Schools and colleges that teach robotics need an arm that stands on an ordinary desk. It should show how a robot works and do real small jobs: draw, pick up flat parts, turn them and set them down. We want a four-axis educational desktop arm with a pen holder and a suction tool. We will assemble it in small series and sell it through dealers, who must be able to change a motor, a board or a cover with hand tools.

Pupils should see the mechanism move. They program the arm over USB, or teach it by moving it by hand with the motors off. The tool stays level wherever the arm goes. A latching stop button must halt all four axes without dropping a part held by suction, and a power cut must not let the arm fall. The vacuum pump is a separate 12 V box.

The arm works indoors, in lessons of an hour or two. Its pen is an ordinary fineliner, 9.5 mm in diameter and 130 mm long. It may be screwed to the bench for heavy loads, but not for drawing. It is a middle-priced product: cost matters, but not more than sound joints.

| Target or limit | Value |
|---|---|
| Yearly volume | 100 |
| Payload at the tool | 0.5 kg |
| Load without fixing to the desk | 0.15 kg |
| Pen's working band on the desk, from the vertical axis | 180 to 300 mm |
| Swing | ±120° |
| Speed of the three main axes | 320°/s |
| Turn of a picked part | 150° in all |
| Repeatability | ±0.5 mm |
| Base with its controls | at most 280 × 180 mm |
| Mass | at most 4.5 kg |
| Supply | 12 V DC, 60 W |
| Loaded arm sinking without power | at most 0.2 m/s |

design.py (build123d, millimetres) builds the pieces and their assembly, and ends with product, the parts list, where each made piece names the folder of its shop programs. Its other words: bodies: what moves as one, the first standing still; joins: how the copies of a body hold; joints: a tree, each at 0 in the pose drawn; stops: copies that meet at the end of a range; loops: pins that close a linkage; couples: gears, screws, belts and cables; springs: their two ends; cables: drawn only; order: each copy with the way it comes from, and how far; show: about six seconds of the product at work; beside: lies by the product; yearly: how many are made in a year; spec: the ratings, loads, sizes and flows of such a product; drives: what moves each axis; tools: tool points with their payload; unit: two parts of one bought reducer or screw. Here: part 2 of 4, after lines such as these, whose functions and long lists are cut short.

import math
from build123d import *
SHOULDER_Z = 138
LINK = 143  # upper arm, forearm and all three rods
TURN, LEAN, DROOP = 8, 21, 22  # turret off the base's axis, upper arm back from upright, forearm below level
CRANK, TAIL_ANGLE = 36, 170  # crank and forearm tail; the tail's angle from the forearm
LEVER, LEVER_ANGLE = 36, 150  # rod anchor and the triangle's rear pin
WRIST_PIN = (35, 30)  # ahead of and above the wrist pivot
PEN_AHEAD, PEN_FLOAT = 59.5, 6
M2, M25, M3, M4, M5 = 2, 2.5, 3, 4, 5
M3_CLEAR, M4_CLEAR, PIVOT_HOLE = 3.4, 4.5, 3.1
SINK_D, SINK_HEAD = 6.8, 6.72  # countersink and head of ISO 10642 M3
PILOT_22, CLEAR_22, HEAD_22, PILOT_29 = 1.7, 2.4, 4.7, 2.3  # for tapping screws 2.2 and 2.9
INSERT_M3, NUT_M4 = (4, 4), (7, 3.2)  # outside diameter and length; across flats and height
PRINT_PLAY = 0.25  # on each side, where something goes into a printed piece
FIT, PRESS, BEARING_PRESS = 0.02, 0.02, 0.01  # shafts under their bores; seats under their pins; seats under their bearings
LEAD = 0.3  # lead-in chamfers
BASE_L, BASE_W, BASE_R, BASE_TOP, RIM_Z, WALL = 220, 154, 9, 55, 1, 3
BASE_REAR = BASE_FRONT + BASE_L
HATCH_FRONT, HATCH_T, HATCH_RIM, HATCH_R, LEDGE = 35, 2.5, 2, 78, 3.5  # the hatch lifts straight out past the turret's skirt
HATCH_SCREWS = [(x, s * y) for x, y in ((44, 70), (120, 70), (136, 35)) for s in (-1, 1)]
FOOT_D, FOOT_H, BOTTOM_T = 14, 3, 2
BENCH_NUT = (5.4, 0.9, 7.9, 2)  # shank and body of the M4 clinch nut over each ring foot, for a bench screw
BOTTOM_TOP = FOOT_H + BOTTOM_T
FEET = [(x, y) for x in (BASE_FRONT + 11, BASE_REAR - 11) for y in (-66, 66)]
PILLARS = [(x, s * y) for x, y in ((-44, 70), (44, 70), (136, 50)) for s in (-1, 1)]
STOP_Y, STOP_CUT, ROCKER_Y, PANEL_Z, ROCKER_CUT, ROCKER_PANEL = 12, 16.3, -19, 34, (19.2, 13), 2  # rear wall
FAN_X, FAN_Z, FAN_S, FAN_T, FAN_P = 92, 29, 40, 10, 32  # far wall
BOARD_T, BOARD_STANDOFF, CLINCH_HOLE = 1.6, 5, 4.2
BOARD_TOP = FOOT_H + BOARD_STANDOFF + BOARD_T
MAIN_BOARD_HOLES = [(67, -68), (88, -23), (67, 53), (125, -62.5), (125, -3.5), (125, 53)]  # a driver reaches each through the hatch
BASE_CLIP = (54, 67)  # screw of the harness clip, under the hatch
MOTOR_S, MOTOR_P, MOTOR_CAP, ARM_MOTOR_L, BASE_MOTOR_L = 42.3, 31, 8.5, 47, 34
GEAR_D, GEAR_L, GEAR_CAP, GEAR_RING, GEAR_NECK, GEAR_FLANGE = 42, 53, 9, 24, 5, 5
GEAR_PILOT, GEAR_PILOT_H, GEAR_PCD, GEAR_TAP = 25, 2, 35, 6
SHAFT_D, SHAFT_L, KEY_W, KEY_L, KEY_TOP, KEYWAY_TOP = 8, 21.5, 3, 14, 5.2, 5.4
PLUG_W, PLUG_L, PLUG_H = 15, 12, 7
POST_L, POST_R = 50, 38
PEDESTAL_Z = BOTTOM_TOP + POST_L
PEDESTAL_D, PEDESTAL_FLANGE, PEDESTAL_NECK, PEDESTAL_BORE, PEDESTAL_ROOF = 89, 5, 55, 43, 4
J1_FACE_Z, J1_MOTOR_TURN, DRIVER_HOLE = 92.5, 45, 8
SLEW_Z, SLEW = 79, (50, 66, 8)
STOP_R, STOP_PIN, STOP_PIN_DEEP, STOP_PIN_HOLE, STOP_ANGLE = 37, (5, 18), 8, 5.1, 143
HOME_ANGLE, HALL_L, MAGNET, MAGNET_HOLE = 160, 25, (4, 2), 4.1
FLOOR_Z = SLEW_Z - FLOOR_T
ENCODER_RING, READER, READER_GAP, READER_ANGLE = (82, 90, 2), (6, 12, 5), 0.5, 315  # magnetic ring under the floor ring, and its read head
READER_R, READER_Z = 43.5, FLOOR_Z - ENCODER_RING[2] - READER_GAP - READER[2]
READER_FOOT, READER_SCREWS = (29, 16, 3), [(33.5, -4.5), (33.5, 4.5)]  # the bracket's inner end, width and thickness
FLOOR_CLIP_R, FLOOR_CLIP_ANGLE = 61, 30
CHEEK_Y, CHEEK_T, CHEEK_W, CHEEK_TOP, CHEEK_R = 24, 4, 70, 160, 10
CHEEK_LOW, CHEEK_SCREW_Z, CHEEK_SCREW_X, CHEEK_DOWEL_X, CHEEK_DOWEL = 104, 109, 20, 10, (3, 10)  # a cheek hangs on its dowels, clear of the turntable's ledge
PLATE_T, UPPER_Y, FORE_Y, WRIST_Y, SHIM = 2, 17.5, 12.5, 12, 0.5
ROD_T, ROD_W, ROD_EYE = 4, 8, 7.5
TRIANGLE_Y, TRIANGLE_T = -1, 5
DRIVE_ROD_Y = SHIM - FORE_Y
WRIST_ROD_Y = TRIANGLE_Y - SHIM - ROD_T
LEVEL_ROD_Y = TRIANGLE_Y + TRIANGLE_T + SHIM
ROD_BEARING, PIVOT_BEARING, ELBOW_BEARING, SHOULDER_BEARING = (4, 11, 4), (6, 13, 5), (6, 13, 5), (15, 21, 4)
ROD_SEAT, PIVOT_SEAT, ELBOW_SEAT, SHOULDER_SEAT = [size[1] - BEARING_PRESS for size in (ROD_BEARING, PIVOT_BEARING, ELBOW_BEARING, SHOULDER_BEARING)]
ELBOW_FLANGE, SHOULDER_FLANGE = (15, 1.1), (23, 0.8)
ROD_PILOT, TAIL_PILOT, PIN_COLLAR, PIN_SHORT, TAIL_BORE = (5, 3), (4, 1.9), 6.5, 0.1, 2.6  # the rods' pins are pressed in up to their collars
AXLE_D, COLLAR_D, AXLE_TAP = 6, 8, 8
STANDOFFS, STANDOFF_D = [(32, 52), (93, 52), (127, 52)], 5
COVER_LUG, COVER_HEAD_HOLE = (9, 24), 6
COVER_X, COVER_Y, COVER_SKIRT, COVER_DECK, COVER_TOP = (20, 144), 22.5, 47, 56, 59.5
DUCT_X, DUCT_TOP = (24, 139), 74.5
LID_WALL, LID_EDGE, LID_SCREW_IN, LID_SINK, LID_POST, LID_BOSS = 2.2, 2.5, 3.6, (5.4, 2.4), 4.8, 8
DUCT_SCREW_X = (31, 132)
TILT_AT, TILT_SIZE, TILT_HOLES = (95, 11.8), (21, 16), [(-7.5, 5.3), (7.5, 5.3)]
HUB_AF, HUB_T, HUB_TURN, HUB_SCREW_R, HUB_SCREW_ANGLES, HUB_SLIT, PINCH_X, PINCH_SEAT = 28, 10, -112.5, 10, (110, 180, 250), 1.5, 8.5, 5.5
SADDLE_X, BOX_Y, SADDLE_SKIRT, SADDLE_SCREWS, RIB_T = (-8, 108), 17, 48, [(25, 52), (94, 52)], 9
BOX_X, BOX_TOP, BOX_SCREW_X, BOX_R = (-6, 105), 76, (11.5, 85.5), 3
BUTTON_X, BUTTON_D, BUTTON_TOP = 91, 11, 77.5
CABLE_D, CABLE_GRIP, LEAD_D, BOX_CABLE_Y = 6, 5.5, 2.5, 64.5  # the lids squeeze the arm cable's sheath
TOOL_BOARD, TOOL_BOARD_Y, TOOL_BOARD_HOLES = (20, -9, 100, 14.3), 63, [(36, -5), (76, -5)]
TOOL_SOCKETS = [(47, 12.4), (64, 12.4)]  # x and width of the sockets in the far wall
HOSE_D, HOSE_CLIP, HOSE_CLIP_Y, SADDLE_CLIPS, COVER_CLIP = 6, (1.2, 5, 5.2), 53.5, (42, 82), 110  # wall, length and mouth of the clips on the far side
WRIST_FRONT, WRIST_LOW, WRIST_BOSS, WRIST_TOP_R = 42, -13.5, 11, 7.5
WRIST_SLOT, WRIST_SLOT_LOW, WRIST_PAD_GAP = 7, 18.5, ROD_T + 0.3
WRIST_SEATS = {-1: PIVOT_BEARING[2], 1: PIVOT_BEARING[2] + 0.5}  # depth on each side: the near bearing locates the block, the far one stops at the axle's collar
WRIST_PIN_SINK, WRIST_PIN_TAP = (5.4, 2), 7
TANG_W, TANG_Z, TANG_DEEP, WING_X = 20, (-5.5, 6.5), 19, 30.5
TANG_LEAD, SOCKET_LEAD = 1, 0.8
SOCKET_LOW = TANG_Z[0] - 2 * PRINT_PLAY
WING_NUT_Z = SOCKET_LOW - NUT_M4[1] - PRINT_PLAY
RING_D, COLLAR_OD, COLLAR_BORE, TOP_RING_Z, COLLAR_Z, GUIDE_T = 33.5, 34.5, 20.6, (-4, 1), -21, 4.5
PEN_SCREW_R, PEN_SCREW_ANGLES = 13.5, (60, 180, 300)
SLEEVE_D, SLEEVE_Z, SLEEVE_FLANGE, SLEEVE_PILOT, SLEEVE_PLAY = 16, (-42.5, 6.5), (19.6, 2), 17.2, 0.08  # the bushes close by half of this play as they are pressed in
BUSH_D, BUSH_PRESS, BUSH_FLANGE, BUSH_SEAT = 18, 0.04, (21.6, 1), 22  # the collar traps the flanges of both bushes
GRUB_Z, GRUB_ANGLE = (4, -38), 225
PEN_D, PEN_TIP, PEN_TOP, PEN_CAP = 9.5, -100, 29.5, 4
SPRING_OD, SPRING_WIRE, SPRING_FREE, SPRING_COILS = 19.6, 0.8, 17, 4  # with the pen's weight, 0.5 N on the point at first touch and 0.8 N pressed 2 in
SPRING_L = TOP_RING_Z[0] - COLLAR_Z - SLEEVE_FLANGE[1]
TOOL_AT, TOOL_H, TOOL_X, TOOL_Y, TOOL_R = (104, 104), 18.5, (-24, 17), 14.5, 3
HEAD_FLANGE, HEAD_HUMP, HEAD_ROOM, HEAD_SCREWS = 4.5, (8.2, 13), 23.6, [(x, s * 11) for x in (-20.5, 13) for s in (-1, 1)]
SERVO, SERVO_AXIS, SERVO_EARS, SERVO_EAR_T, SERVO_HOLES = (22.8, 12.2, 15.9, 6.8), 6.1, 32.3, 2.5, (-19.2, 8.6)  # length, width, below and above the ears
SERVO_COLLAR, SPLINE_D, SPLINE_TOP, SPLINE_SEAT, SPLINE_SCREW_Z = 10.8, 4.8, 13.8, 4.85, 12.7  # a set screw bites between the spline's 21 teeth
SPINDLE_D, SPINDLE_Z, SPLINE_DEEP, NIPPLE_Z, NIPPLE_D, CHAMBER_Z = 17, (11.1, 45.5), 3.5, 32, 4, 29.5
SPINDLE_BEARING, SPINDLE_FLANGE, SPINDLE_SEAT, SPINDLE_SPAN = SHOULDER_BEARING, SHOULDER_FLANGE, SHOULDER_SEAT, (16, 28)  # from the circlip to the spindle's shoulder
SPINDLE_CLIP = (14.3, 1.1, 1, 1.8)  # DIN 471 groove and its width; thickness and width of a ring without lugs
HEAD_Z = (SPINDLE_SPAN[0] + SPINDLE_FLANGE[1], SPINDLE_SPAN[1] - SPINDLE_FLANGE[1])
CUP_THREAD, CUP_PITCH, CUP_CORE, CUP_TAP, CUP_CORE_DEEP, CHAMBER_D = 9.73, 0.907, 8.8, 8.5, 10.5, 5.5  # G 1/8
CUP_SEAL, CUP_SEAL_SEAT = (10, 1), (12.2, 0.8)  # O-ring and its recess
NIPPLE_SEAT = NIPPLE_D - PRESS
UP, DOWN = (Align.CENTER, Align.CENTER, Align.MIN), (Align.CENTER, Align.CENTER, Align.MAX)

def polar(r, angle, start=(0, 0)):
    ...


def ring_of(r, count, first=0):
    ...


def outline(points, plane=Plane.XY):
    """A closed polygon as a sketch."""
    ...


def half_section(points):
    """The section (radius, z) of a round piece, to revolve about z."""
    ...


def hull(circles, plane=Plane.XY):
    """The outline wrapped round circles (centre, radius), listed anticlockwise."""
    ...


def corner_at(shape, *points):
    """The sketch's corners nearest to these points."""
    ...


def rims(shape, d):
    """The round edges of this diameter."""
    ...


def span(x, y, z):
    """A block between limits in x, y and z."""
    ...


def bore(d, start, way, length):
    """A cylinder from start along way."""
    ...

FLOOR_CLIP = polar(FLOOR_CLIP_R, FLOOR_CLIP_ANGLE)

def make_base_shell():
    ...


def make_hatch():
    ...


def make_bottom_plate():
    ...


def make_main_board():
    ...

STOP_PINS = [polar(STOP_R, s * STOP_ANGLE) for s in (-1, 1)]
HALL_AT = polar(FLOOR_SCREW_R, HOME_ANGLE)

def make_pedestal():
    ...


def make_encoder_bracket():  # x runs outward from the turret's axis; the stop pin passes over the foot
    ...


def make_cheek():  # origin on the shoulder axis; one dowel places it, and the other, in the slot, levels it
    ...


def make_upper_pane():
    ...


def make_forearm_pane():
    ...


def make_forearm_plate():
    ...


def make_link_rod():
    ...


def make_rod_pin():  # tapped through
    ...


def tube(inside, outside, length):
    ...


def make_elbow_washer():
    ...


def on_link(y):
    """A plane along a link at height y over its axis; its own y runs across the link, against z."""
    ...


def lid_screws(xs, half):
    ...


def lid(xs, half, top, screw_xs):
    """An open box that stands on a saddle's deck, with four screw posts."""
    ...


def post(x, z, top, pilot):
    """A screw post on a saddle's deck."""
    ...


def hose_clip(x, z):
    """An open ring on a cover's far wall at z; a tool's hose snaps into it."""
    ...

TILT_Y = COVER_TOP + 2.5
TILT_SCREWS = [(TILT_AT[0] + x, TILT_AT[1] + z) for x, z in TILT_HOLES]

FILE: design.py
def make_rear_cover():
    x0, x1 = COVER_X
    with BuildPart() as cover:
        extrude(outline([(x0, COVER_SKIRT), (x1 - 3, COVER_SKIRT), (x1 + 1, COVER_DECK), (x1, COVER_TOP), (x0, COVER_TOP)]), amount=COVER_Y, both=True)
        fillet(cover.edges().filter_by(Axis.X).group_by(Axis.Y)[0], 1)
        add(span((0, 2 * x1), (0, COVER_DECK), (-UPPER_Y - PLATE_T, UPPER_Y + PLATE_T)), mode=Mode.SUBTRACT)
        chamfer(cover.edges().filter_by(Axis.X).group_by(Axis.Y)[0].sort_by(Axis.Z)[1:3], 0.5)  # the skirts spring over the plates
        with BuildSketch(), Locations(*STANDOFFS):  # the lugs keep the standoffs in the cover, and the cover on the arm
            Circle(COVER_LUG[0] / 2)
            Rectangle(COVER_LUG[0], COVER_LUG[0] / 2, align=(Align.CENTER, Align.MIN))
        extrude(amount=COVER_LUG[1] / 2, both=True)
        with Locations(*STANDOFFS):
            Cylinder(STANDOFF_D / 2 + 0.1, COVER_LUG[1], mode=Mode.SUBTRACT)
        for x, y in STANDOFFS:  # the screws' heads pass the skirts and bear on the plates
            for s in (-1, 1):
                add(bore(COVER_HEAD_HOLE, (x, y, s * COVER_Y), (0, 0, -s), COVER_Y - UPPER_Y), mode=Mode.SUBTRACT)
        add(hose_clip(COVER_CLIP, COVER_Y))
        for boss, pilot in [post(x, z, DUCT_TOP - LID_BOSS, 8.5) for x, z in lid_screws(DUCT_SCREW_X, COVER_Y)] + [post(x, z, TILT_Y, 6) for x, z in TILT_SCREWS]:
            add(boss)
            add(pilot, mode=Mode.SUBTRACT)
    return cover.part


def make_rear_cover_lid():
    with BuildPart() as duct:
        add(lid(DUCT_X, COVER_Y, DUCT_TOP, DUCT_SCREW_X))
        with BuildSketch(Plane.YZ.offset(DUCT_X[1])), Locations((COVER_TOP, 0)):  # this notch grips the cable
            SlotOverall(2 * CABLE_GRIP, CABLE_D + 0.2)
        extrude(amount=-LID_WALL, mode=Mode.SUBTRACT)
        with BuildSketch(on_link(DUCT_TOP)), Locations((DUCT_X[0] + 23, -2)):  # the cables come in here
            RectangleRounded(26, 13, 3)
        extrude(amount=-2, mode=Mode.SUBTRACT)
    return duct.part


def make_box_saddle():
    x0, x1 = SADDLE_X
    (xa, y), (xb, _) = SADDLE_SCREWS
    with BuildPart() as saddle:
        extrude(outline([(x0 - 1, SADDLE_SKIRT), (x1, SADDLE_SKIRT), (x1 - 2.5, COVER_TOP), (x0 + 1, COVER_TOP)]), amount=BOX_Y, both=True)
        fillet(saddle.edges().group_by(Axis.Y)[1], 1.5)
        for x in SADDLE_CLIPS:
            add(hose_clip(x, BOX_Y))
        add(span((2 * x0, 2 * x1), (0, COVER_DECK), (-FORE_Y - PLATE_T - PRINT_PLAY, FORE_Y + PLATE_T + PRINT_PLAY)), mode=Mode.SUBTRACT)
        with BuildSketch():  # the rib that spaces the plates
            with Locations(((xa + xb) / 2, y)):
                SlotCenterToCenter(xb - xa, RIB_T)
                Rectangle(xb - xa + RIB_T, RIB_T / 2 + 1, align=(Align.CENTER, Align.MIN))
        extrude(amount=FORE_Y, both=True)
        add(span((xa + 5, xb - 5), (0, COVER_DECK), (2 - FORE_Y, FORE_Y - 2)), mode=Mode.SUBTRACT)
        add(span((0, x1), (0, y), (WRIST_ROD_Y - 1, WRIST_ROD_Y + ROD_T + 1)), mode=Mode.SUBTRACT)  # way for the wrist rod
        for s in (-1, 1):
            for x in (xa, xb):
                add(bore(PILOT_22, (x, y, s * FORE_Y), (0, 0, -s), 5.2), mode=Mode.SUBTRACT)
                add(bore(HEAD_22, (x, y, s * FORE_Y), (0, 0, s), BOX_Y - FORE_Y), mode=Mode.SUBTRACT)  # the head bears on the plate
        for boss, pilot in [post(x, z, BOX_TOP - LID_BOSS, 8.5) for x, z in lid_screws(BOX_SCREW_X, BOX_Y)] + [post(x, z, TOOL_BOARD_Y, 6) for x, z in TOOL_BOARD_HOLES]:
            add(boss)
            add(pilot, mode=Mode.SUBTRACT)
        add(span((BOX_X[0], BOX_X[0] + 6), (COVER_TOP, BOX_CABLE_Y), (-CABLE_D / 2 - 1.5, CABLE_D / 2 + 1.5)))  # cradle of the cable grip
        add(bore(CABLE_D + 0.2, (x0, BOX_CABLE_Y, 0), (1, 0, 0), 12), mode=Mode.SUBTRACT)
    return saddle.part


def make_box_lid():
    with BuildPart() as box:
        add(lid(BOX_X, BOX_Y, BOX_TOP, BOX_SCREW_X))
        add(bore(BUTTON_D + 0.6, (BUTTON_X, BOX_TOP, 0), (0, -1, 0), 2), mode=Mode.SUBTRACT)
        add(span((BOX_X[0], BOX_X[0] + LID_WALL), (COVER_TOP, BOX_CABLE_Y), (-CABLE_D / 2 - 1.7, CABLE_D / 2 + 1.7)), mode=Mode.SUBTRACT)
        add(bore(CABLE_D + 0.2, (BOX_X[0], BOX_CABLE_Y + CABLE_GRIP - CABLE_D - 0.2, 0), (1, 0, 0), LID_WALL), mode=Mode.SUBTRACT)
        for x, wide in TOOL_SOCKETS:
            add(span((x - wide / 2, x + wide / 2), (TOOL_BOARD_Y + 1.2, TOOL_BOARD_Y + 8.4), (BOX_Y - LID_WALL, BOX_Y)), mode=Mode.SUBTRACT)
    return box.part


def tool_board_outline():
    """Along the forearm, and across it toward the near side."""
    x0, z0, x1, z1 = TOOL_BOARD
    step = BOX_SCREW_X[1] - 4
    return [(x0, -z1), (step, -z1), (step, z0), (x1, z0), (x1, -z0), (x0, -z0)]


def make_tool_board():
    with BuildPart() as board:
        with BuildSketch() as sketch:
            add(outline(tool_board_outline()))
            fillet(corner_at(sketch, tool_board_outline()[2]), 1)
            with Locations(*[(x, -z) for x, z in TOOL_BOARD_HOLES]):
                Circle(2.2 / 2, mode=Mode.SUBTRACT)
        extrude(amount=BOARD_T)
    return board.part


# ---------------------------------------------------------------- Wrist and tools
def make_wrist_block():  # x ahead, y up, z across
    rod_mid = WRIST_ROD_Y + ROD_T / 2
    toe, heel = (WRIST_FRONT - 1, WRIST_LOW + 1), (12, WRIST_LOW + 6)
    crown = (WRIST_FRONT - WRIST_TOP_R, WRIST_PIN[1] + 0.5)
    with BuildPart() as block:
        extrude(hull([((0, 0), WRIST_BOSS), (heel, 6), (toe, 1), (crown, WRIST_TOP_R)]), amount=WRIST_Y, both=True)
        fillet(block.faces().sort_by(Axis.Z)[0].edges() + block.faces().sort_by(Axis.Z)[-1].edges(), 0.9)
        with BuildSketch(Plane.XY.offset(rod_mid)):  # slot for the rod's eye; the pin draws a pad each side up to the bearing's inner ring
            add(outline([(WRIST_FRONT + 1, WRIST_SLOT_LOW), (WRIST_FRONT + 1, 50), (0, 50), (0, 12), (WRIST_FRONT - 18, 12), (WRIST_FRONT - 12, WRIST_SLOT_LOW)]))
        extrude(amount=WRIST_SLOT / 2, both=True, mode=Mode.SUBTRACT)
        for s in (-1, 1):
            add(bore(PIN_COLLAR + 1, (*WRIST_PIN, rod_mid + s * WRIST_PAD_GAP / 2), (0, 0, s), (WRIST_SLOT - WRIST_PAD_GAP) / 2))
            add(bore(PIVOT_SEAT, (0, 0, s * WRIST_Y), (0, 0, -s), WRIST_SEATS[s]), mode=Mode.SUBTRACT)
            add(Solid.make_cone(PIVOT_SEAT / 2 + 0.4, PIVOT_SEAT / 2, 0.4, Plane((0, 0, s * WRIST_Y), z_dir=(0, 0, -s))), mode=Mode.SUBTRACT)
        Cylinder(PIVOT_BEARING[1] / 2 - 1, 2 * WRIST_Y, mode=Mode.SUBTRACT)
        add(bore(ROD_BEARING[0], (*WRIST_PIN, -WRIST_Y), (0, 0, 1), 2 * WRIST_Y), mode=Mode.SUBTRACT)
        for s in (-1, 1):
            add(bore(WRIST_PIN_SINK[0], (*WRIST_PIN, s * WRIST_Y), (0, 0, -s), WRIST_PIN_SINK[1]), mode=Mode.SUBTRACT)
        # tool socket; the wing screw's nut drops into its floor, so that clamping presses the nut home
        back, throat = WRIST_FRONT - TANG_DEEP, WRIST_FRONT - SOCKET_LEAD
        way_in = [(back, SOCKET_LOW), (throat, SOCKET_LOW), (WRIST_FRONT, SOCKET_LOW - SOCKET_LEAD), (WRIST_FRONT, TANG_Z[1] + SOCKET_LEAD), (throat, TANG_Z[1]), (back, TANG_Z[1])]
        extrude(outline(way_in), amount=TANG_W / 2 + PRINT_PLAY, both=True, mode=Mode.SUBTRACT)
        with BuildSketch(on_link(WING_NUT_Z)), Locations((WING_X, 0)):
            RegularPolygon(NUT_M4[0] / 2 + 0.15, 6, major_radius=False)
        extrude(amount=SOCKET_LOW - WING_NUT_Z, mode=Mode.SUBTRACT)
        add(bore(M4_CLEAR, (WING_X, WRIST_LOW, 0), (0, 1, 0), -WRIST_LOW), mode=Mode.SUBTRACT)
    return block.part


TANG_END = PEN_AHEAD - WRIST_FRONT + TANG_DEEP
RING_CLEAR_R = COLLAR_OD / 2 + 0.25
PEN_SCREWS = [polar(PEN_SCREW_R, a) for a in PEN_SCREW_ANGLES]


def bracket_outline(z=0):
    with BuildSketch(Plane.XY.offset(z)) as sketch:
        Circle(RING_D / 2)
        Rectangle(TANG_END, TANG_W, align=(Align.MIN, Align.CENTER))
        fillet(corner_at(sketch, *[(RING_D * 0.4, s * TANG_W / 2) for s in (-1, 1)]), 3)
        chamfer(sketch.vertices().group_by(Axis.X)[-1], TANG_LEAD)
    return sketch.sketch


def tang_leads(x, s, low, high):
    """What comes off the top and bottom edges of a tang that ends at x and points along s."""
    corners = [outline([(x - s * TANG_LEAD, z), (x, z), (x, z + t * TANG_LEAD)], Plane.XZ) for z, t in ((low, 1), (high, -1))]
    return [extrude(corner, amount=TANG_W / 2, both=True, mode=Mode.PRIVATE) for corner in corners]


def make_pen_bracket():
    with BuildPart() as bracket:
        extrude(bracket_outline(TANG_Z[0]), amount=TANG_Z[1] - TANG_Z[0])
        for z, way in zip(TOP_RING_Z, (DOWN, UP)):  # the ring is thinner than the tang
            with Locations((0, 0, z)):
                Cylinder(RING_CLEAR_R, 10, align=way, mode=Mode.SUBTRACT)
        add(tang_leads(TANG_END, 1, *TANG_Z), mode=Mode.SUBTRACT)
        with Locations(Plane((0, 0, TOP_RING_Z[0]), (1, 0, 0), (0, 0, -1))):
            CounterBoreHole(BUSH_D / 2, BUSH_SEAT / 2, BUSH_FLANGE[1])
        chamfer(rims(bracket, BUSH_D).sort_by(Axis.Z)[0], LEAD)
        with Locations(*[(x, y, TOP_RING_Z[1]) for x, y in PEN_SCREWS]):
            Hole(M3 / 2)
    return bracket.part


def make_pen_collar():
    with BuildPart() as collar:
        with BuildSketch():
            Circle(COLLAR_OD / 2)
            Circle(COLLAR_BORE / 2, mode=Mode.SUBTRACT)
            with Locations(*PEN_SCREWS):
                Circle(M3_CLEAR / 2, mode=Mode.SUBTRACT)
        extrude(amount=TOP_RING_Z[0] - COLLAR_Z)
    return collar.part


def guide_section():
    r, floor = BUSH_D / 2, GUIDE_T - BUSH_FLANGE[1]
    outside = [(RING_D / 2 - LEAD, 0), (RING_D / 2, LEAD), (RING_D / 2, GUIDE_T - LEAD), (RING_D / 2 - LEAD, GUIDE_T)]
    return outside, [(BUSH_SEAT / 2, GUIDE_T), (BUSH_SEAT / 2, floor), (r + LEAD, floor), (r, floor - LEAD), (r, 0)]


def bush_section():
    """The outside from the plain end to the flange's face on z = 0, and the bore back."""
    r, big, (flange, thick) = SLEEVE_D / 2, (BUSH_D + BUSH_PRESS) / 2, BUSH_FLANGE
    return [(big - LEAD, GUIDE_T), (big, GUIDE_T - LEAD), (big, thick), (flange / 2, thick), (flange / 2, 0)], [(r + 0.2, 0), (r, 0.2), (r, GUIDE_T)]


def make_pen_bush():
    outside, inside = bush_section()
    with BuildPart() as bush:
        revolve(half_section(outside + inside), axis=Axis.Z)
    return bush.part


def make_pen_guide():
    outside, inside = guide_section()
    with BuildPart() as guide:
        revolve(half_section(outside + inside), axis=Axis.Z)
        with Locations(*PEN_SCREWS):
            Cylinder(M3_CLEAR / 2, GUIDE_T, align=UP, mode=Mode.SUBTRACT)
    return guide.part


PEN_BORE = PEN_D + 0.1


def sleeve_section():
    """The outside, upward: the flange rests on the lower bush, the step above it ends the travel."""
    r, (low, top), seat, step = (SLEEVE_D - SLEEVE_PLAY) / 2, SLEEVE_Z, COLLAR_Z + SLEEVE_FLANGE[1], TOP_RING_Z[0] - PEN_FLOAT
    return [(r - LEAD, low), (r, low + LEAD), (r, COLLAR_Z), (SLEEVE_FLANGE[0] / 2, COLLAR_Z), (SLEEVE_FLANGE[0] / 2, seat), (SLEEVE_PILOT / 2, seat), (SLEEVE_PILOT / 2, step), (r, step), (r, top - LEAD), (r - LEAD, top)]


def make_pen_sleeve():
    with BuildPart() as sleeve:
        revolve(half_section([(PEN_BORE / 2, SLEEVE_Z[0]), *sleeve_section(), (PEN_BORE / 2, SLEEVE_Z[1])]), axis=Axis.Z)
        for z in GRUB_Z:
            add(bore(M3, (0, 0, z), (*polar(1, GRUB_ANGLE), 0), SLEEVE_D), mode=Mode.SUBTRACT)
    return sleeve.part


def make_pen_spring():
    return tube(SPRING_OD - 2 * SPRING_WIRE, SPRING_OD, SPRING_L)


SERVO_MID = SERVO_AXIS - SERVO[0] / 2


def tool_outline(z):
    with BuildSketch(Plane.XY.offset(z)) as sketch, Locations((sum(TOOL_X) / 2, 0)):
        RectangleRounded(TOOL_X[1] - TOOL_X[0], 2 * TOOL_Y, TOOL_R)
    return sketch.sketch


def make_tool_housing():  # the servo slides in from the side with its lead, and hangs by its ears over an open floor
    end, tang_top = TOOL_X[0] - TANG_DEEP, TANG_Z[1] - TANG_Z[0] - TOOL_H
    with BuildPart() as housing:
        extrude(tool_outline(0), amount=-TOOL_H)
        add(span((end, TOOL_X[0]), (-TANG_W / 2, TANG_W / 2), (-TOOL_H, tang_top)))
        chamfer(housing.edges().filter_by(Axis.Z).group_by(Axis.X)[0], TANG_LEAD)
        add(tang_leads(end, -1, -TOOL_H, tang_top), mode=Mode.SUBTRACT)
        add(span((SERVO_AXIS - SERVO[0] - PRINT_PLAY, SERVO_AXIS + PRINT_PLAY), (-SERVO[1] / 2 - PRINT_PLAY, TOOL_Y), (-TOOL_H, 0)), mode=Mode.SUBTRACT)
        chamfer(housing.edges().filter_by(Axis.Z).group_by(Axis.Y)[-1].sort_by(Axis.X)[1:3], 0.5)
        add(span((0, TOOL_X[1]), (-3, TOOL_Y), (0.5 - SERVO[2], 7 - SERVO[2])), mode=Mode.SUBTRACT)  # the servo's lead
        for x, y in [(x, 0) for x in SERVO_HOLES] + HEAD_SCREWS:
            add(bore(PILOT_22, (x, y, 0), (0, 0, -1), 7.5), mode=Mode.SUBTRACT)
    return housing.part


def make_tool_head():  # its two bearings take the cup's load off the servo
    (shoulder, top), (hump_y, hump_top), wide = HEAD_Z, HEAD_HUMP, SERVO[1] + 2 * PRINT_PLAY
    with BuildPart() as head:
        extrude(tool_outline(0), amount=HEAD_FLANGE)
        add(span((TOOL_X[0], 0), (-hump_y, hump_y), (0, hump_top)))
        Cylinder(TOOL_Y - 0.5, top, align=UP)
        Cylinder(SPINDLE_SEAT / 2, top, align=UP, mode=Mode.SUBTRACT)
        Cylinder(HEAD_ROOM / 2, shoulder, align=UP, mode=Mode.SUBTRACT)
        chamfer(rims(head, SPINDLE_SEAT), LEAD)
        with Locations((SERVO_MID, 0)):
            Box(SERVO_EARS + 2 * PRINT_PLAY, wide, SERVO_EAR_T + 0.5, align=UP, mode=Mode.SUBTRACT)
        add(span((SERVO_MID - SERVO_EARS / 2 - PRINT_PLAY, 0), (-wide / 2, wide / 2), (0, SERVO_COLLAR + 0.5)), mode=Mode.SUBTRACT)
        add(bore(3, (0, 0, SPLINE_SCREW_Z), (1, 0, 0), TOOL_Y), mode=Mode.SUBTRACT)  # for the set screw and its key
        with Locations(*HEAD_SCREWS):
            Cylinder(CLEAR_22 / 2, HEAD_FLANGE, align=UP, mode=Mode.SUBTRACT)
    return head.part


def spindle_section():
    """The outside, upward: journal, circlip groove, shoulder and head."""
    (low, top), (clip, shoulder), r, big = SPINDLE_Z, SPINDLE_SPAN, (SPINDLE_BEARING[0] - FIT / 2) / 2, SPINDLE_D / 2
    neck, groove = SPINDLE_CLIP[0] / 2, clip - SPINDLE_CLIP[1]
    return [(r - LEAD, low), (r, low + LEAD), (r, groove), (neck, groove), (neck, clip), (r, clip), (r, shoulder), (big, shoulder), (big, top - LEAD), (big - LEAD, top)]


def make_cup_spindle():
    (low, top), seat = SPINDLE_Z, SPLINE_SEAT / 2
    with BuildPart() as spindle:
        revolve(half_section([(seat, low + LEAD), (seat + LEAD, low), *spindle_section(), (0, top), (0, low + SPLINE_DEEP), (seat, low + SPLINE_DEEP)]), axis=Axis.Z)
        with Locations((0, 0, top)):
            for d, deep in (CUP_SEAL_SEAT, (CUP_THREAD, CUP_TAP), (CUP_CORE, CUP_CORE_DEEP), (CHAMBER_D, top - CHAMBER_Z)):
                Hole(d / 2, deep)
        for d, z in ((NIPPLE_SEAT, NIPPLE_Z), (M2, SPLINE_SCREW_Z)):
            add(bore(d, (0, 0, z), (1, 0, 0), SPINDLE_D), mode=Mode.SUBTRACT)
    return spindle.part


# ---------------------------------------------------------------- Standard parts
def screw(d, length, head, recess, pointed=False):
    """head: its section from the shank outward and up; recess: the size of its hexagon socket, or 0 for a cross."""
    tip = [(0, -length), (0.1 * d, -length), (d / 2, 0.8 * d - length)] if pointed else [(0, -length), (0.38 * d, -length), (d / 2, 0.12 * d - length)]
    top = head[-1][1]
    with BuildPart() as part:
        revolve(half_section([*tip, *head, (0, top)]), axis=Axis.Z)
        with BuildSketch(Plane.XY.offset(top)):
            if recess:
                RegularPolygon(recess / 2, 6, major_radius=False)
            else:
                Rectangle(d, 0.24 * d)
                Rectangle(0.24 * d, d)
        extrude(amount=-0.38 * d, mode=Mode.SUBTRACT)
    return part.part


def dome(d, across, side, high, crown):
    """A head's section: a short cylinder under a rounded top."""
    return [(d / 2, 0), (across / 2, 0), *[(crown / 2 + (across - crown) / 2 * math.cos(math.radians(a)), side + (high - side) * math.sin(math.radians(a))) for a in (0, 35, 65, 90)]]


def pan_screw(length, d=M3):  # ISO 7045
    return screw(d, length, dome(d, *{M25: (5, 0.85, 2.1, 2.4), M3: (5.6, 1, 2.4, 2.6)}[d]), 0)


def tapping_screw(d, length):
    return screw(d, length, dome(d, 1.9 * d, 0.38 * d, 0.83 * d, 0.9 * d), 0, pointed=True)


def button_screw(d, length):  # ISO 7380
    return screw(d, length, dome(d, 1.9 * d, 0.08 * d, 0.55 * d, 0.8 * d), {3: 2, 4: 2.5}[d])


def cap_screw(length):  # ISO 4762 M3
    return screw(M3, length, [(M3 / 2, 0), (2.75, 0), (2.75, 2.7), (2.45, M3)], 2.5)


def countersunk_screw(length):  # ISO 10642 M3
    return screw(M3, length, [(M3 / 2, (M3 - SINK_HEAD) / 2), (SINK_HEAD / 2, 0)], 2)


def set_screw(d, length):  # ISO 4026
    return screw(d, length, [(d / 2, 0)], d / 2)


def nut(d, flats, high, collar=0):
    with BuildPart() as part:
        with BuildSketch():
            RegularPolygon(flats / 2, 6, major_radius=False)
        extrude(amount=high)
        if collar:
            Cylinder(flats / 2 - 0.2, collar, align=UP)
        Cylinder(d / 2, 4 * high, mode=Mode.SUBTRACT)
    return part.part


def insert(d, size):
    with BuildPart() as part:
        Cylinder(size[0] / 2, size[1], align=DOWN)
        Cylinder(d / 2, size[1], align=DOWN, mode=Mode.SUBTRACT)
    return part.part


def pin(d, length):
    with BuildPart() as part:
        Cylinder(d / 2, length, align=UP)
        chamfer(part.edges().filter_by(GeomType.CIRCLE), min(0.1 * d, 0.1 * length))
    return part.part


def standoff(d, length, deep, flats=0):
    """Hexagonal if it has flats, else round."""
    with BuildPart() as part:
        with BuildSketch():
            RegularPolygon(flats / 2, 6, major_radius=False) if flats else Circle(STANDOFF_D / 2)
        extrude(amount=length)
        with Locations((0, 0, 0), (0, 0, length - deep)):
            Cylinder(d / 2, deep, align=UP, mode=Mode.SUBTRACT)
    return part.part


def make_foot():
    with BuildPart() as foot:
        Cone(FOOT_D * 0.45, FOOT_D / 2, FOOT_H, align=DOWN)
        Cylinder(M4_CLEAR / 2, FOOT_H, align=DOWN, mode=Mode.SUBTRACT)
    return foot.part


def make_bench_nut():
    with BuildPart() as part:
        Cylinder(BENCH_NUT[0] / 2, BENCH_NUT[1], align=DOWN)
        Cylinder(BENCH_NUT[2] / 2, BENCH_NUT[3], align=UP)
        Cylinder(M4 / 2, 2 * BENCH_NUT[3], mode=Mode.SUBTRACT)
    return part.part


def ball_track(size, wall, r):
    return Solid.make_torus(size[0] / 2 + wall + 0.45, r, Plane.XY.offset(size[2] / 2))


def inner_ring(size, wall=1.1):
    with BuildPart() as ring:
        add(tube(size[0], size[0] + 2 * wall, size[2]))
        chamfer(ring.edges().filter_by(GeomType.CIRCLE).group_by(SortBy.RADIUS)[0], 0.15)
        add(ball_track(size, wall, 0.82), mode=Mode.SUBTRACT)
    return ring.part


def outer_ring(size, wall=1.1, flange=None):
    """With its balls as one ring, and its shields, which lie 0.3 inside the faces; a flange lies on z = 0."""
    (d, big, wide), rim = size, 0.7
    lip = [(flange[0] / 2, 0), (flange[0] / 2, flange[1]), (big / 2, flange[1])] if flange else [(big / 2, 0)]
    with BuildPart() as ring:
        revolve(half_section([(big / 2 - rim, 0), *lip, (big / 2, wide), (big / 2 - rim, wide), (big / 2 - rim, wide - 0.3), (d / 2 + wall + 0.05, wide - 0.3), (d / 2 + wall + 0.05, 0.3), (big / 2 - rim, 0.3)]), axis=Axis.Z)
        add(ball_track(size, wall, 0.8))
    return ring.part


SLEW_PITCH, SLEW_BALL = (SLEW[0] + SLEW[1]) / 2, 4


def slew_ring(inside, outside):
    with BuildPart() as ring:
        with BuildSketch(Plane.XZ) as section:
            with Locations(((inside + outside) / 4, SLEW[2] / 2)):
                Rectangle((outside - inside) / 2, SLEW[2])
            chamfer(section.vertices(), 0.3)
            with Locations((SLEW_PITCH / 2, SLEW[2] / 2)):
                Circle(SLEW_BALL * 0.52, mode=Mode.SUBTRACT)
        revolve(axis=Axis.Z)
    return ring.part


def make_slew_balls():
    with BuildPart() as balls:
        with BuildSketch(Plane.XZ), Locations((SLEW_PITCH / 2, SLEW[2] / 2 + 0.8)):  # cage
            Rectangle(1.4, 3.2)
        revolve(axis=Axis.Z)
        with Locations((0, 0, SLEW[2] / 2)), PolarLocations(SLEW_PITCH / 2, 26):
            Sphere(SLEW_BALL / 2)
    return balls.part


def circlip(groove, thick, wide):
    inner, gap = groove / 2, wide
    with BuildPart() as ring:
        with BuildSketch():
            Circle(inner + wide)
            Circle(inner, mode=Mode.SUBTRACT)
            Rectangle(gap, groove, align=(Align.CENTER, Align.MAX), mode=Mode.SUBTRACT)
            with Locations(*[polar(inner + 0.6 * wide, -90 + s * 12) for s in (-1, 1)]):
                Circle(wide / 5, mode=Mode.SUBTRACT)
        extrude(amount=thick)
    return ring.part


WING_L = 10


def make_wing_screw():
    with BuildPart() as wing:
        Cone(3.3, 2.6, 3, align=UP)
        for s in (-1, 1):
            extrude(hull([((s * 1.8, 1.7), 1.2), ((s * 6, 6), 2)], Plane.XZ), amount=0.9, both=True)
        Cylinder(M4 / 2, WING_L, align=DOWN)
        chamfer(wing.edges().group_by(Axis.Z)[0], 0.4)
    return wing.part


CLIP_D, CLIP_T, CLIP_REACH = 10, 1.2, 11


def make_harness_clip():  # the screw is on z, the bundle runs along y
    with BuildPart() as clip:
        with BuildSketch(Plane.XZ):
            with Locations((-CLIP_REACH, CLIP_D / 2 + CLIP_T)):
                Circle(CLIP_D / 2 + CLIP_T)
            with Locations((-CLIP_REACH, 0)):
                Rectangle(CLIP_REACH + 4, 2 * CLIP_T, align=(Align.MIN, Align.MIN))
            with Locations((-CLIP_REACH, CLIP_D / 2 + CLIP_T)):
                Circle(CLIP_D / 2, mode=Mode.SUBTRACT)
        extrude(amount=4, both=True)
        Cylinder(M3_CLEAR / 2, 6 * CLIP_T, mode=Mode.SUBTRACT)
    return clip.part


# ---------------------------------------------------------------- Geared steppers: the output face lies on z = 0, the plug at -y
MOTOR_FACE = -GEAR_L
RING_Z = (-GEAR_CAP - GEAR_RING, -GEAR_CAP)
FLANGE_Z = (RING_Z[0] - GEAR_NECK - GEAR_FLANGE, RING_Z[0] - GEAR_NECK)
RING_BORE, SUN_D, ROTOR_D = 33, 3.6, 22


def motor_square(z, corner):
    with BuildSketch(Plane.XY.offset(z)) as sketch:
        Rectangle(MOTOR_S, MOTOR_S)
        chamfer(sketch.vertices(), corner)
    return sketch.sketch


def cross_head(x, y, z, way):
    """A case screw's head, sunk in the face at z that looks along way."""
    well = bore(6.2, (x, y, z), (0, 0, -way), 2.6)
    head = bore(5.2, (x, y, z - 0.6 * way), (0, 0, -way), 2)
    return well, head.cut(span((x - 1.5, x + 1.5), (y - 0.35, y + 0.35), (z - 1.6, z + 1.6)), span((x - 0.35, x + 0.35), (y - 1.5, y + 1.5), (z - 1.6, z + 1.6)))


def make_gearbox_flanges():
    with BuildPart() as flanges:
        Cylinder(GEAR_D / 2, GEAR_CAP, align=DOWN)
        Cylinder((GEAR_PILOT - FIT) / 2, GEAR_PILOT_H, align=UP)
        Cylinder(SHAFT_D / 2 + 0.05, 3 * GEAR_CAP, mode=Mode.SUBTRACT)
        with Locations(*ring_of(GEAR_PCD / 2, 4)):
            Cylinder(M4 / 2, GEAR_TAP, align=DOWN, mode=Mode.SUBTRACT)
        extrude(motor_square(FLANGE_Z[0], 4), amount=GEAR_FLANGE)
        for x, y in ring_of((MOTOR_P + 1.5) / math.sqrt(2), 4, 45):
            well, head = cross_head(x, y, FLANGE_Z[1], 1)
            add(well, mode=Mode.SUBTRACT)
            add(head)
        add(bore(GEAR_D - 0.4, (0, 0, FLANGE_Z[1]), (0, 0, 1), GEAR_NECK))
        add(bore(16.1, (0, 0, FLANGE_Z[0]), (0, 0, 1), GEAR_FLANGE + GEAR_NECK), mode=Mode.SUBTRACT)
    return flanges.part


def make_gearbox_housing():
    with BuildPart() as housing:
        add(bore(GEAR_D, (0, 0, RING_Z[0]), (0, 0, 1), GEAR_RING))
        add(bore(RING_BORE, (0, 0, RING_Z[0]), (0, 0, 1), GEAR_RING), mode=Mode.SUBTRACT)
        extrude(motor_square(MOTOR_FACE, 4.5), amount=FLANGE_Z[0] - MOTOR_FACE)
        add(bore(22.05, (0, 0, MOTOR_FACE), (0, 0, 1), FLANGE_Z[0] - MOTOR_FACE), mode=Mode.SUBTRACT)
    return housing.part


def make_gearbox_output():  # carrier, planets and keyed shaft; the key lies at +x
    planet = (RING_BORE - SUN_D) / 2
    with BuildPart() as output:
        add(bore(RING_BORE - 2, (0, 0, RING_Z[1] - 0.1), (0, 0, -1), 9.9))
        for x, y in ring_of((SUN_D + planet) / 2, 3):
            add(bore(planet - 0.3, (x, y, RING_Z[1] - 10), (0, 0, -1), GEAR_RING - 10.1))
        add(bore(SHAFT_D - FIT / 2, (0, 0, RING_Z[1] - 1), (0, 0, 1), GEAR_CAP + 1 + SHAFT_L))
        chamfer(output.edges().group_by(Axis.Z)[-1], 0.5)
        with BuildSketch(Plane.YZ), Locations((0, SHAFT_L - 2 - KEY_L / 2)):  # DIN 6885 A: its round end finds the keyway
            SlotOverall(KEY_L, KEY_W - FIT, rotation=90)
        extrude(amount=KEY_TOP)
    return output.part


def stepper_rotor(length):  # with the gearbox's clamp and sun gear
    rear = MOTOR_FACE - length
    with BuildPart() as rotor:
        revolve(half_section([(0, rear + 2.5), (2.5, rear + 2.5), (2.5, rear + MOTOR_CAP + 0.2), (ROTOR_D / 2, rear + MOTOR_CAP + 0.2), (ROTOR_D / 2, MOTOR_FACE - MOTOR_CAP - 0.2), (2.5, MOTOR_FACE - MOTOR_CAP - 0.2),
                              (2.5, MOTOR_FACE + 3), (8, MOTOR_FACE + 3), (8, RING_Z[0] - 0.5), (SUN_D / 2, RING_Z[0] - 0.5), (SUN_D / 2, RING_Z[1] - 10.5), (0, RING_Z[1] - 10.5)]), axis=Axis.Z)
    return rotor.part


def stepper_stator(length):
    with BuildPart() as stator:
        extrude(motor_square(MOTOR_FACE - length + MOTOR_CAP, 6.5), amount=length - 2 * MOTOR_CAP)
        Cylinder(ROTOR_D / 2 + 0.1, GEAR_L + length, align=DOWN, mode=Mode.SUBTRACT)
    return stator.part


def stepper_caps(length):
    rear = MOTOR_FACE - length
    with BuildPart() as caps:
        for z in (rear, MOTOR_FACE - MOTOR_CAP):
            extrude(motor_square(z, 4), amount=MOTOR_CAP)
        chamfer(caps.edges().group_by(Axis.Z)[0], 0.5)
        add(bore(22, (0, 0, MOTOR_FACE), (0, 0, 1), 2))
        add(span((-PLUG_W / 2, PLUG_W / 2), (-MOTOR_S / 2 - 4, 1 - MOTOR_S / 2), (rear, rear + 3)))  # lug of the socket
        add(bore(5.1, (0, 0, rear), (0, 0, 1), length + 2), mode=Mode.SUBTRACT)
        add(bore(8.5, (0, 0, rear), (0, 0, 1), 3), mode=Mode.SUBTRACT)
        for x, y in ring_of(MOTOR_P / math.sqrt(2), 4, 45):
            well, head = cross_head(x, y, rear, -1)
            add(well, mode=Mode.SUBTRACT)
            add(head)
    return caps.part


def stepper_plug(length):  # six-way, 2 mm pitch, keyed
    rear = MOTOR_FACE - length + 3
    with BuildPart() as plug:
        add(span((-PLUG_W / 2, PLUG_W / 2), (-MOTOR_S / 2 - 5, -MOTOR_S / 2), (rear, rear + PLUG_L)))
        add(span((1 - PLUG_W / 2, PLUG_W / 2 - 1), (-MOTOR_S / 2 - PLUG_H, -MOTOR_S / 2), (rear + 1, rear + PLUG_L - 5)))
    return plug.part


# ---------------------------------------------------------------- Other bought units
def make_pen_barrel():
    with BuildPart() as barrel:
        revolve(half_section([(0, PEN_TIP + 9), (3, PEN_TIP + 9), (3.1, PEN_TIP + 14), (3.8, PEN_TIP + 18.5), (4.3, PEN_TIP + 19), (4.3, PEN_TIP + 22.5), (PEN_D / 2, PEN_TIP + 23),
                              (PEN_D / 2, PEN_TOP - PEN_CAP), (0, PEN_TOP - PEN_CAP)]), axis=Axis.Z)
    return barrel.part

def make_pen_cap():
    with BuildPart() as cap:
        with Locations((0, 0, PEN_TOP)):
            Cylinder(PEN_D / 2, PEN_CAP, align=DOWN)
            chamfer(cap.edges().group_by(Axis.Z)[-1], 0.5)
            with PolarLocations(PEN_D / 2, 20):
                Box(0.6, 0.5, PEN_CAP - 0.8, align=DOWN, mode=Mode.SUBTRACT)
    return cap.part


def make_pen_point():
    with BuildPart() as point:
        revolve(half_section([(0, PEN_TIP), (0.4, PEN_TIP), (0.85, PEN_TIP + 1), (0.85, PEN_TIP + 4.5), (1.9, PEN_TIP + 5.3), (1.9, PEN_TIP + 9), (0, PEN_TIP + 9)]), axis=Axis.Z)
    return point.part


BUTTON_BODY, BUTTON_H = 12, BUTTON_TOP - TOOL_BOARD_Y - BOARD_T


def make_button_switch():
    with BuildPart() as switch:
        Box(BUTTON_BODY, BUTTON_BODY, 3.6, align=UP)
        Box(3.8, 3.8, BUTTON_H - 5.6, align=UP)
    return switch.part


def make_button_cap():
    with BuildPart() as cap:
        with Locations((0, 0, BUTTON_H)):
            Cylinder(BUTTON_D / 2, 5.6, align=DOWN)
        fillet(cap.edges().group_by(Axis.Z)[-1], 0.8)
    return cap.part


def make_tilt_sensor():
    with BuildPart() as sensor:
        Box(*TILT_SIZE, BOARD_T, align=UP)
        Box(4, 4, BOARD_T + 1, align=UP)
        with Locations((0, TILT_SIZE[1] / 2 - 3, BOARD_T)):
            Box(10, 4.5, 4.5, align=UP)  # socket
        with Locations(*[(x, -z) for x, z in TILT_HOLES]):
            Cylinder(CLEAR_22 / 2, BOARD_T, align=UP, mode=Mode.SUBTRACT)
    return sensor.part


def make_hall_switch():
    with BuildPart() as switch:
        Cylinder(M5 / 2, HALL_L, align=DOWN)
        chamfer(switch.edges().filter_by(GeomType.CIRCLE), 0.5)
    return switch.part


def make_encoder_head():
    with BuildPart() as head:
        Box(*READER, align=UP)
        chamfer(head.edges().group_by(Axis.Z)[-1], 0.5)
    return head.part


def make_stop_body():  # 16 mm emergency stop: collar on z = 0
    with BuildPart() as body:
        Cylinder(10, 5, align=UP)
        fillet(body.edges().group_by(Axis.Z)[-1], 1.2)
        Cylinder(8, 9.5, align=DOWN)
        with Locations((0, 0, 5)):
            Cylinder(6.7, 10, mode=Mode.SUBTRACT)
    return body.part


def make_stop_head():
    with BuildPart() as head:
        with Locations((0, 0, 27)):
            Cylinder(15, 14, align=DOWN)
            fillet(head.edges().group_by(Axis.Z)[-1], 7)
            fillet(head.edges().group_by(Axis.Z)[0], 1.5)
            Cylinder(6.65, 22.8, align=DOWN)
    return head.part


def make_stop_nut():
    with BuildPart() as ring:
        with BuildSketch(Plane.XY.offset(-WALL)):
            Circle(10)
            with PolarLocations(10, 12):
                Circle(1, mode=Mode.SUBTRACT)
            Circle(8, mode=Mode.SUBTRACT)
        extrude(amount=-4)
    return ring.part


def make_stop_contacts():
    with BuildPart() as contacts:
        add(span((-10, 10), (-10, 10), (-15.5, -9.5)))
        fillet(contacts.edges().filter_by(Axis.Z), 2)
        add(span((-8.6, 8.6), (-8.9, 8.9), (-28, -15.5)))
        with Locations((0, 0, -28)), GridLocations(8.8, 0, 2, 1):
            Box(2.8, 0.5, 6, align=DOWN)
    return contacts.part


def make_rocker_housing():  # rim on z = 0
    long, wide = ROCKER_CUT
    with BuildPart() as housing:
        Box(21, 15, 2, align=UP)
        fillet(housing.edges().filter_by(Axis.Z), 1)
        Box(long - 0.3, wide - 0.3, 12.5, align=DOWN)
        for s in (-1, 1):  # snap wedges
            extrude(outline([(s * (long / 2 - 0.2), -ROCKER_PANEL), (s * (long / 2 + 0.5), -ROCKER_PANEL), (s * (long / 2 - 0.2), -8)], Plane.XZ), amount=2.8, both=True)
        with Locations((0, 0, -4)):
            Box(long - 2.3, wide - 1.7, 8, align=UP, mode=Mode.SUBTRACT)
        with Locations((0, 0, -12.5), (7, 0, -12.5)):
            Box(0.8, 4.8, 7.5, align=DOWN)
    return housing.part


def make_rocker():
    with BuildPart() as rocker:
        extrude(outline([(-8.3, -4), (8.3, -4), (8.3, 5.2), (0, 2.3), (-8.3, 2.3)], Plane.XZ), amount=ROCKER_CUT[1] / 2 - 0.9, both=True)
    return rocker.part


def make_fan_frame():  # blows toward -z
    with BuildPart() as frame:
        with BuildSketch():
            RectangleRounded(FAN_S, FAN_S, 3.4)
            Circle(18.7, mode=Mode.SUBTRACT)
            with GridLocations(FAN_P, FAN_P, 2, 2):
                Circle(1.75, mode=Mode.SUBTRACT)
        extrude(amount=FAN_T)
        Cylinder(10.5, 2, align=UP)
        with PolarLocations(14.5, 3, -90):
            Box(10, 3.8, 2, align=UP)
    return frame.part


def make_fan_rotor():
    with BuildPart() as rotor:
        with Locations((0, 0, 2.1)):
            Cylinder(10.5, FAN_T - 2.6, align=UP)
        with Locations((0, 0, 5.8)), PolarLocations(13.7, 7):
            Box(8, 9, 0.8, rotation=(40, 0, 0))
    return rotor.part


def make_servo_case():  # the ears' underside lies on z = 0
    with BuildPart() as case:
        with Locations((SERVO_MID, 0, -SERVO[2])):
            Box(SERVO[0], SERVO[1], SERVO[2] + SERVO[3], align=UP)
        with BuildSketch():
            with Locations((SERVO_MID, 0)):
                RectangleRounded(SERVO_EARS, SERVO[1], 1)
            with Locations(*[(x, 0) for x in SERVO_HOLES]):
                Circle(CLEAR_22 / 2, mode=Mode.SUBTRACT)
        extrude(amount=SERVO_EAR_T)
        Cylinder(5.8, SERVO_COLLAR, align=UP)
        with Locations((-6.6, 0)):
            Cylinder(2.8, SERVO_COLLAR, align=UP)
        with Locations((0, 0, SERVO_COLLAR)):
            Hole(SPLINE_D / 2 + 0.2, 2)
    return case.part


def make_servo_output():
    with BuildPart() as output:
        with Locations((0, 0, SPLINE_TOP)):
            Cylinder(SPLINE_D / 2, 5, align=DOWN)
            Hole(M2 / 2, 4)
            with PolarLocations(SPLINE_D / 2, 21):
                Box(0.48, 0.3, 2.6, align=DOWN, mode=Mode.SUBTRACT)
    return output.part


CUP_D, CUP_H, CUP_HEX, CUP_STUD, CUP_POST = 25, 11, (14, 5), 7.5, 7
CUP_BARB = [(CUP_POST / 2, -7.5), (CUP_POST / 2 + 0.7, -7.5), (CUP_POST / 2, -9.5)]


def make_cup_fitting():  # the thread points to +z
    with BuildPart() as fitting:
        with BuildSketch():
            RegularPolygon(CUP_HEX[0] / 2, 6, major_radius=False)
        extrude(amount=-CUP_HEX[1])
        revolve(half_section([(0, CUP_STUD), (CUP_THREAD / 2 - 0.5, CUP_STUD), (CUP_THREAD / 2, CUP_STUD - 0.5), (CUP_THREAD / 2, 0), (CUP_POST / 2, 0), *CUP_BARB, (CUP_POST / 2, -10), (0, -10)]), axis=Axis.Z)
        Cylinder(3.5 / 2, 2 * CUP_H, mode=Mode.SUBTRACT)
    return fitting.part


def make_cup():
    r, top, lip = CUP_POST / 2, -CUP_HEX[1], -CUP_HEX[1] - CUP_H
    with BuildPart() as cup:
        revolve(half_section([(r, top), (r + 2.2, top), (r + 2.2, top - 4), (9.5, lip + 4.1), (CUP_D / 2, lip + 0.5), (CUP_D / 2, lip), (8.3, lip + 2.6), (r, lip + 2.6), *CUP_BARB[::-1]]), axis=Axis.Z)
    return cup.part


def make_cup_seal():
    with BuildPart() as seal:
        Torus(sum(CUP_SEAL) / 2, CUP_SEAL[1] / 2)
    return seal.part


def make_nipple():
    with BuildPart() as nipple:
        r = NIPPLE_D / 2
        revolve(half_section([(1.25, 0), (r - 0.2, 0), (r, 0.5), (r, 9), (r + 0.4, 9), (r - 0.2, 13), (1.25, 13)]), axis=Axis.Z)
    return nipple.part


# ---------------------------------------------------------------- Places
TURRET = Rot(0, 0, TURN)
SIDE = TURRET * Location(Plane((0, 0, 0), (-1, 0, 0), (0, 1, 0)))  # the arm's plane: x ahead, y up, z to the far side
FLIP = Rot(180, 0, 0)

UPPER_ANGLE, CRANK_ANGLE = 90 + LEAN, TAIL_ANGLE - DROOP
SHOULDER = (0, SHOULDER_Z)
ELBOW = polar(LINK, UPPER_ANGLE, SHOULDER)
WRIST = polar(LINK, -DROOP, ELBOW)
CRANK_END, TAIL_END = polar(CRANK, CRANK_ANGLE, SHOULDER), polar(CRANK, CRANK_ANGLE, ELBOW)
ANCHOR_END, LEVER_END = polar(LEVER, LEVER_ANGLE, SHOULDER), polar(LEVER, LEVER_ANGLE, ELBOW)
HORN_END, WRIST_END = [(x + WRIST_PIN[0], z + WRIST_PIN[1]) for x, z in (ELBOW, WRIST)]


def side(point, y=0, angle=0):
    return SIDE * Location((*point, y), (0, 0, angle))


def facing(frame, point, y, s):
    """On a link's frame, at s * y from the middle plane, with z pointing outward."""
    return frame * Pos(*point, s * y) * (FLIP if s < 0 else Location())


def upright(frame, x, y, z):
    """On a link's frame, with z pointing away from the link's axis."""
    return frame * Pos(x, y, z) * Rot(-90, 0, 0)


UPPER, FORE, HAND = side(SHOULDER, 0, UPPER_ANGLE), side(ELBOW, 0, -DROOP), side(WRIST)
HUB = UPPER * Location((0, 0, UPPER_Y - HUB_T), (0, 0, HUB_TURN))
CRANK_AT = side(SHOULDER, 0, CRANK_ANGLE)
PEN = TURRET * Pos(-WRIST[0] - PEN_AHEAD, 0, WRIST[1])
TABLE = TURRET * Pos(0, 0, SLEW_Z)
J1 = Pos(0, 0, J1_FACE_Z) * Rot(0, 0, J1_MOTOR_TURN + 90)
J2 = side(SHOULDER, CHEEK_Y + CHEEK_T) * Rot(0, 180, 0)
J3 = side(SHOULDER, -CHEEK_Y - CHEEK_T)
STOP_BUTTON = Location(Plane((BASE_REAR, STOP_Y, PANEL_Z), (0, 1, 0), (1, 0, 0)))
ROCKER = Location(Plane((BASE_REAR, ROCKER_Y, PANEL_Z), (0, 1, 0), (1, 0, 0)))
FAN = Pos(FAN_X, BASE_W / 2 - WALL - FAN_T, FAN_Z) * Rot(-90, 0, 0)
FAN_HOLES = [(s * FAN_P / 2, t * FAN_P / 2) for s in (-1, 1) for t in (-1, 1)]
TOOL = Pos(*TOOL_AT, TOOL_H)
ENCODER = Rot(0, 0, READER_ANGLE) * Pos(0, 0, PEDESTAL_Z + PEDESTAL_FLANGE)
READER_AT = Rot(0, 0, READER_ANGLE) * Pos(READER_R, 0, READER_Z)
BASE_CLIP_AT = Pos(*BASE_CLIP, FOOT_H + BOARD_STANDOFF) * Rot(0, 0, 90)
FLOOR_CLIP_AT = TURRET * Pos(*FLOOR_CLIP, SLEW_Z) * Rot(0, 0, FLOOR_CLIP_ANGLE)
BOTH, SUNK = (-1, 1), (SINK_D - SINK_HEAD) / 2
RODS = [(CRANK_END, TAIL_END, DRIVE_ROD_Y, UPPER_ANGLE), (ANCHOR_END, LEVER_END, LEVEL_ROD_Y, UPPER_ANGLE), (HORN_END, WRIST_END, WRIST_ROD_Y, -DROOP)]  # drive, level, wrist
ROD_EYES = [side(end, y) for a, b, y, _ in RODS for end in (a, b)]
ROD_PINS = [*[ROD_EYES[k] * Pos(0, 0, -SHIM) for k in (0, 2, 3)], ROD_EYES[4] * Pos(0, 0, ROD_T + SHIM) * FLIP]  # crank, anchor, and the triangle's two
SPINDLE_BEARINGS = [TOOL * Pos(0, 0, SPINDLE_SPAN[0]), TOOL * Pos(0, 0, SPINDLE_SPAN[1]) * FLIP]

if __name__ == "__main__":
    m25x6, m3x6, m3x8, m4x8, m4x10 = pan_screw(6, M25), pan_screw(6), pan_screw(8), button_screw(M4, 8), button_screw(M4, 10)
    st22x6, st22x9, st22x13, st29 = tapping_screw(2.2, 6.5), tapping_screw(2.2, 9.5), tapping_screw(2.2, 13), tapping_screw(2.9, 9.5)
    m3_insert, m3_nut, foot, post_m4, clip = insert(M3, INSERT_M3), nut(M3, 5.5, 2.4), make_foot(), standoff(M4, POST_L, 10, 7), make_harness_clip()
    hatch_screw, plate_screw, fan_screw, pen_screw, grub_m3, grub_m4 = countersunk_screw(8), button_screw(M3, 6), countersunk_screw(16), button_screw(M3, 25), set_screw(M3, 3), set_screw(M4, 5)
    clinch, stop_pin, dowel, spacer = tube(M3, CLINCH_HOLE, BOARD_STANDOFF), pin(*STOP_PIN), pin(*CHEEK_DOWEL), standoff(M3, 2 * UPPER_Y, 8)
    flanges, housing, output = make_gearbox_flanges(), make_gearbox_housing(), make_gearbox_output()
    caps, stator, rotor, plug = stepper_caps(ARM_MOTOR_L), stepper_stator(ARM_MOTOR_L), stepper_rotor(ARM_MOTOR_L), stepper_plug(ARM_MOTOR_L)
    cheek, fore_plate, rod, washer = make_cheek(), make_forearm_plate(), make_link_rod(), make_elbow_washer()
    upper_pane, fore_pane = make_upper_pane(), make_forearm_pane()
    rod_inner, rod_outer, pivot_inner, pivot_outer = inner_ring(ROD_BEARING), outer_ring(ROD_BEARING), inner_ring(PIVOT_BEARING), outer_ring(PIVOT_BEARING)
    elbow_inner, elbow_outer = inner_ring(ELBOW_BEARING), outer_ring(ELBOW_BEARING, flange=ELBOW_FLANGE)
    thin_inner, thin_outer = inner_ring(SHOULDER_BEARING, 0.9), outer_ring(SHOULDER_BEARING, 0.9, SHOULDER_FLANGE)
    rod_pin, wrist_shim, bush, bench_nut = make_rod_pin(), tube(AXLE_D, COLLAR_D, SHIM), make_pen_bush(), make_bench_nut()
    pivots = [side(ELBOW, TRIANGLE_Y), side(WRIST, -WRIST_Y), side(WRIST, WRIST_Y - PIVOT_BEARING[2])]
    assembly = Compound(children=[
        Location() * make_base_shell(),  # Base shell-1
        Pos(0, 0, BASE_TOP - HATCH_T) * make_hatch(),  # Hatch-1
        Pos(0, 0, FOOT_H) * make_bottom_plate(),  # Bottom plate-1
        *[Pos(x, y, FOOT_H) * foot for x, y in FEET],  # Foot
        *[Pos(x, y, BOTTOM_TOP) * bench_nut for x, y in FEET],  # Bench nut
        *[Pos(x, y, BASE_TOP - HATCH_T) * m3_insert for x, y in HATCH_SCREWS],  # Hatch insert
        *[Pos(x, y, BASE_TOP - SUNK) * hatch_screw for x, y in HATCH_SCREWS],  # Hatch screw
        *[Pos(x, y, BOTTOM_TOP) * FLIP * m3_insert for x, y in PILLARS],  # Pillar insert
        *[Pos(x, y, FOOT_H) * FLIP * plate_screw for x, y in PILLARS],  # Bottom screw
        *[Pos(x, y, FOOT_H) * clinch for x, y in (*MAIN_BOARD_HOLES, BASE_CLIP)],  # Clinch standoff
        Pos(0, 0, FOOT_H + BOARD_STANDOFF) * make_main_board(),  # Main board-1
        *[Pos(x, y, BOARD_TOP) * m3x6 for x, y in MAIN_BOARD_HOLES],  # Board screw
        *[place * clip for place in (BASE_CLIP_AT, FLOOR_CLIP_AT)],  # Harness clip
        *[place * Pos(0, 0, 2 * CLIP_T) * m3x6 for place in (BASE_CLIP_AT, FLOOR_CLIP_AT)],  # Clip screw
        STOP_BUTTON * make_stop_body(),  # Stop button body-1
        STOP_BUTTON * make_stop_head(),  # Stop button head-1
        STOP_BUTTON * make_stop_nut(),  # Stop button nut-1
        STOP_BUTTON * make_stop_contacts(),  # Stop button contacts-1
        ROCKER * make_rocker_housing(),  # Power switch housing-1
        ROCKER * make_rocker(),  # Power switch rocker-1
        FAN * make_fan_frame(),  # Fan frame-1
        FAN * make_fan_rotor(),  # Fan rotor-1
        *[FAN * Pos(x, y, FAN_T + WALL - SUNK) * fan_screw for x, y in FAN_HOLES],  # Fan screw
        *[FAN * Pos(x, y) * FLIP * m3_nut for x, y in FAN_HOLES],  # Fan nut
        *[Pos(x, y, BOTTOM_TOP) * post_m4 for x, y in ring_of(POST_R, 4)],  # Post
        *[Pos(x, y, FOOT_H) * FLIP * m4x10 for x, y in ring_of(POST_R, 4)],  # Lower post screw
        *[Pos(x, y, PEDESTAL_Z + PEDESTAL_FLANGE) * m4x10 for x, y in ring_of(POST_R, 4)],  # Upper post screw
        Pos(0, 0, PEDESTAL_Z) * make_pedestal(),  # Pedestal-1
        *[Pos(x, y, PEDESTAL_Z) * stop_pin for x, y in STOP_PINS],  # Stop pin
        TURRET * Pos(STOP_R, 0, SLEW_Z + STOP_PIN_DEEP - STOP_PIN[1]) * stop_pin,  # Stop pin-3
        Pos(*HALL_AT, FLOOR_Z - 3) * make_hall_switch(),  # Home switch-1
        Pos(*HALL_AT, PEDESTAL_Z + PEDESTAL_FLANGE) * nut(M5, 8, 2.7),  # Home switch nut-1
        ENCODER * make_encoder_bracket(),  # Encoder bracket-1
        *[ENCODER * Pos(x, y, READER_FOOT[2]) * m3x8 for x, y in READER_SCREWS],  # Encoder screw
        READER_AT * make_encoder_head(),  # Encoder head-1
        TURRET * Pos(0, 0, FLOOR_Z - ENCODER_RING[2]) * tube(*ENCODER_RING),  # Encoder ring-1
        J1 * flanges,  # Base gearbox flanges-1
        J1 * housing,  # Base gearbox housing-1
        TURRET * Pos(0, 0, J1_FACE_Z) * Rot(0, 0, -90) * output,  # Base gearbox output-1
        J1 * stepper_caps(BASE_MOTOR_L),  # Base motor caps-1
        J1 * stepper_stator(BASE_MOTOR_L),  # Base motor stator-1
        J1 * stepper_rotor(BASE_MOTOR_L),  # Base motor rotor-1
        J1 * stepper_plug(BASE_MOTOR_L),  # Base motor plug-1
        *[place * Pos(x, y, t) * m4x8 for place, t in ((J1, PEDESTAL_ROOF), (J2, CHEEK_T), (J3, CHEEK_T)) for x, y in ring_of(GEAR_PCD / 2, 4)],  # Gearbox screw
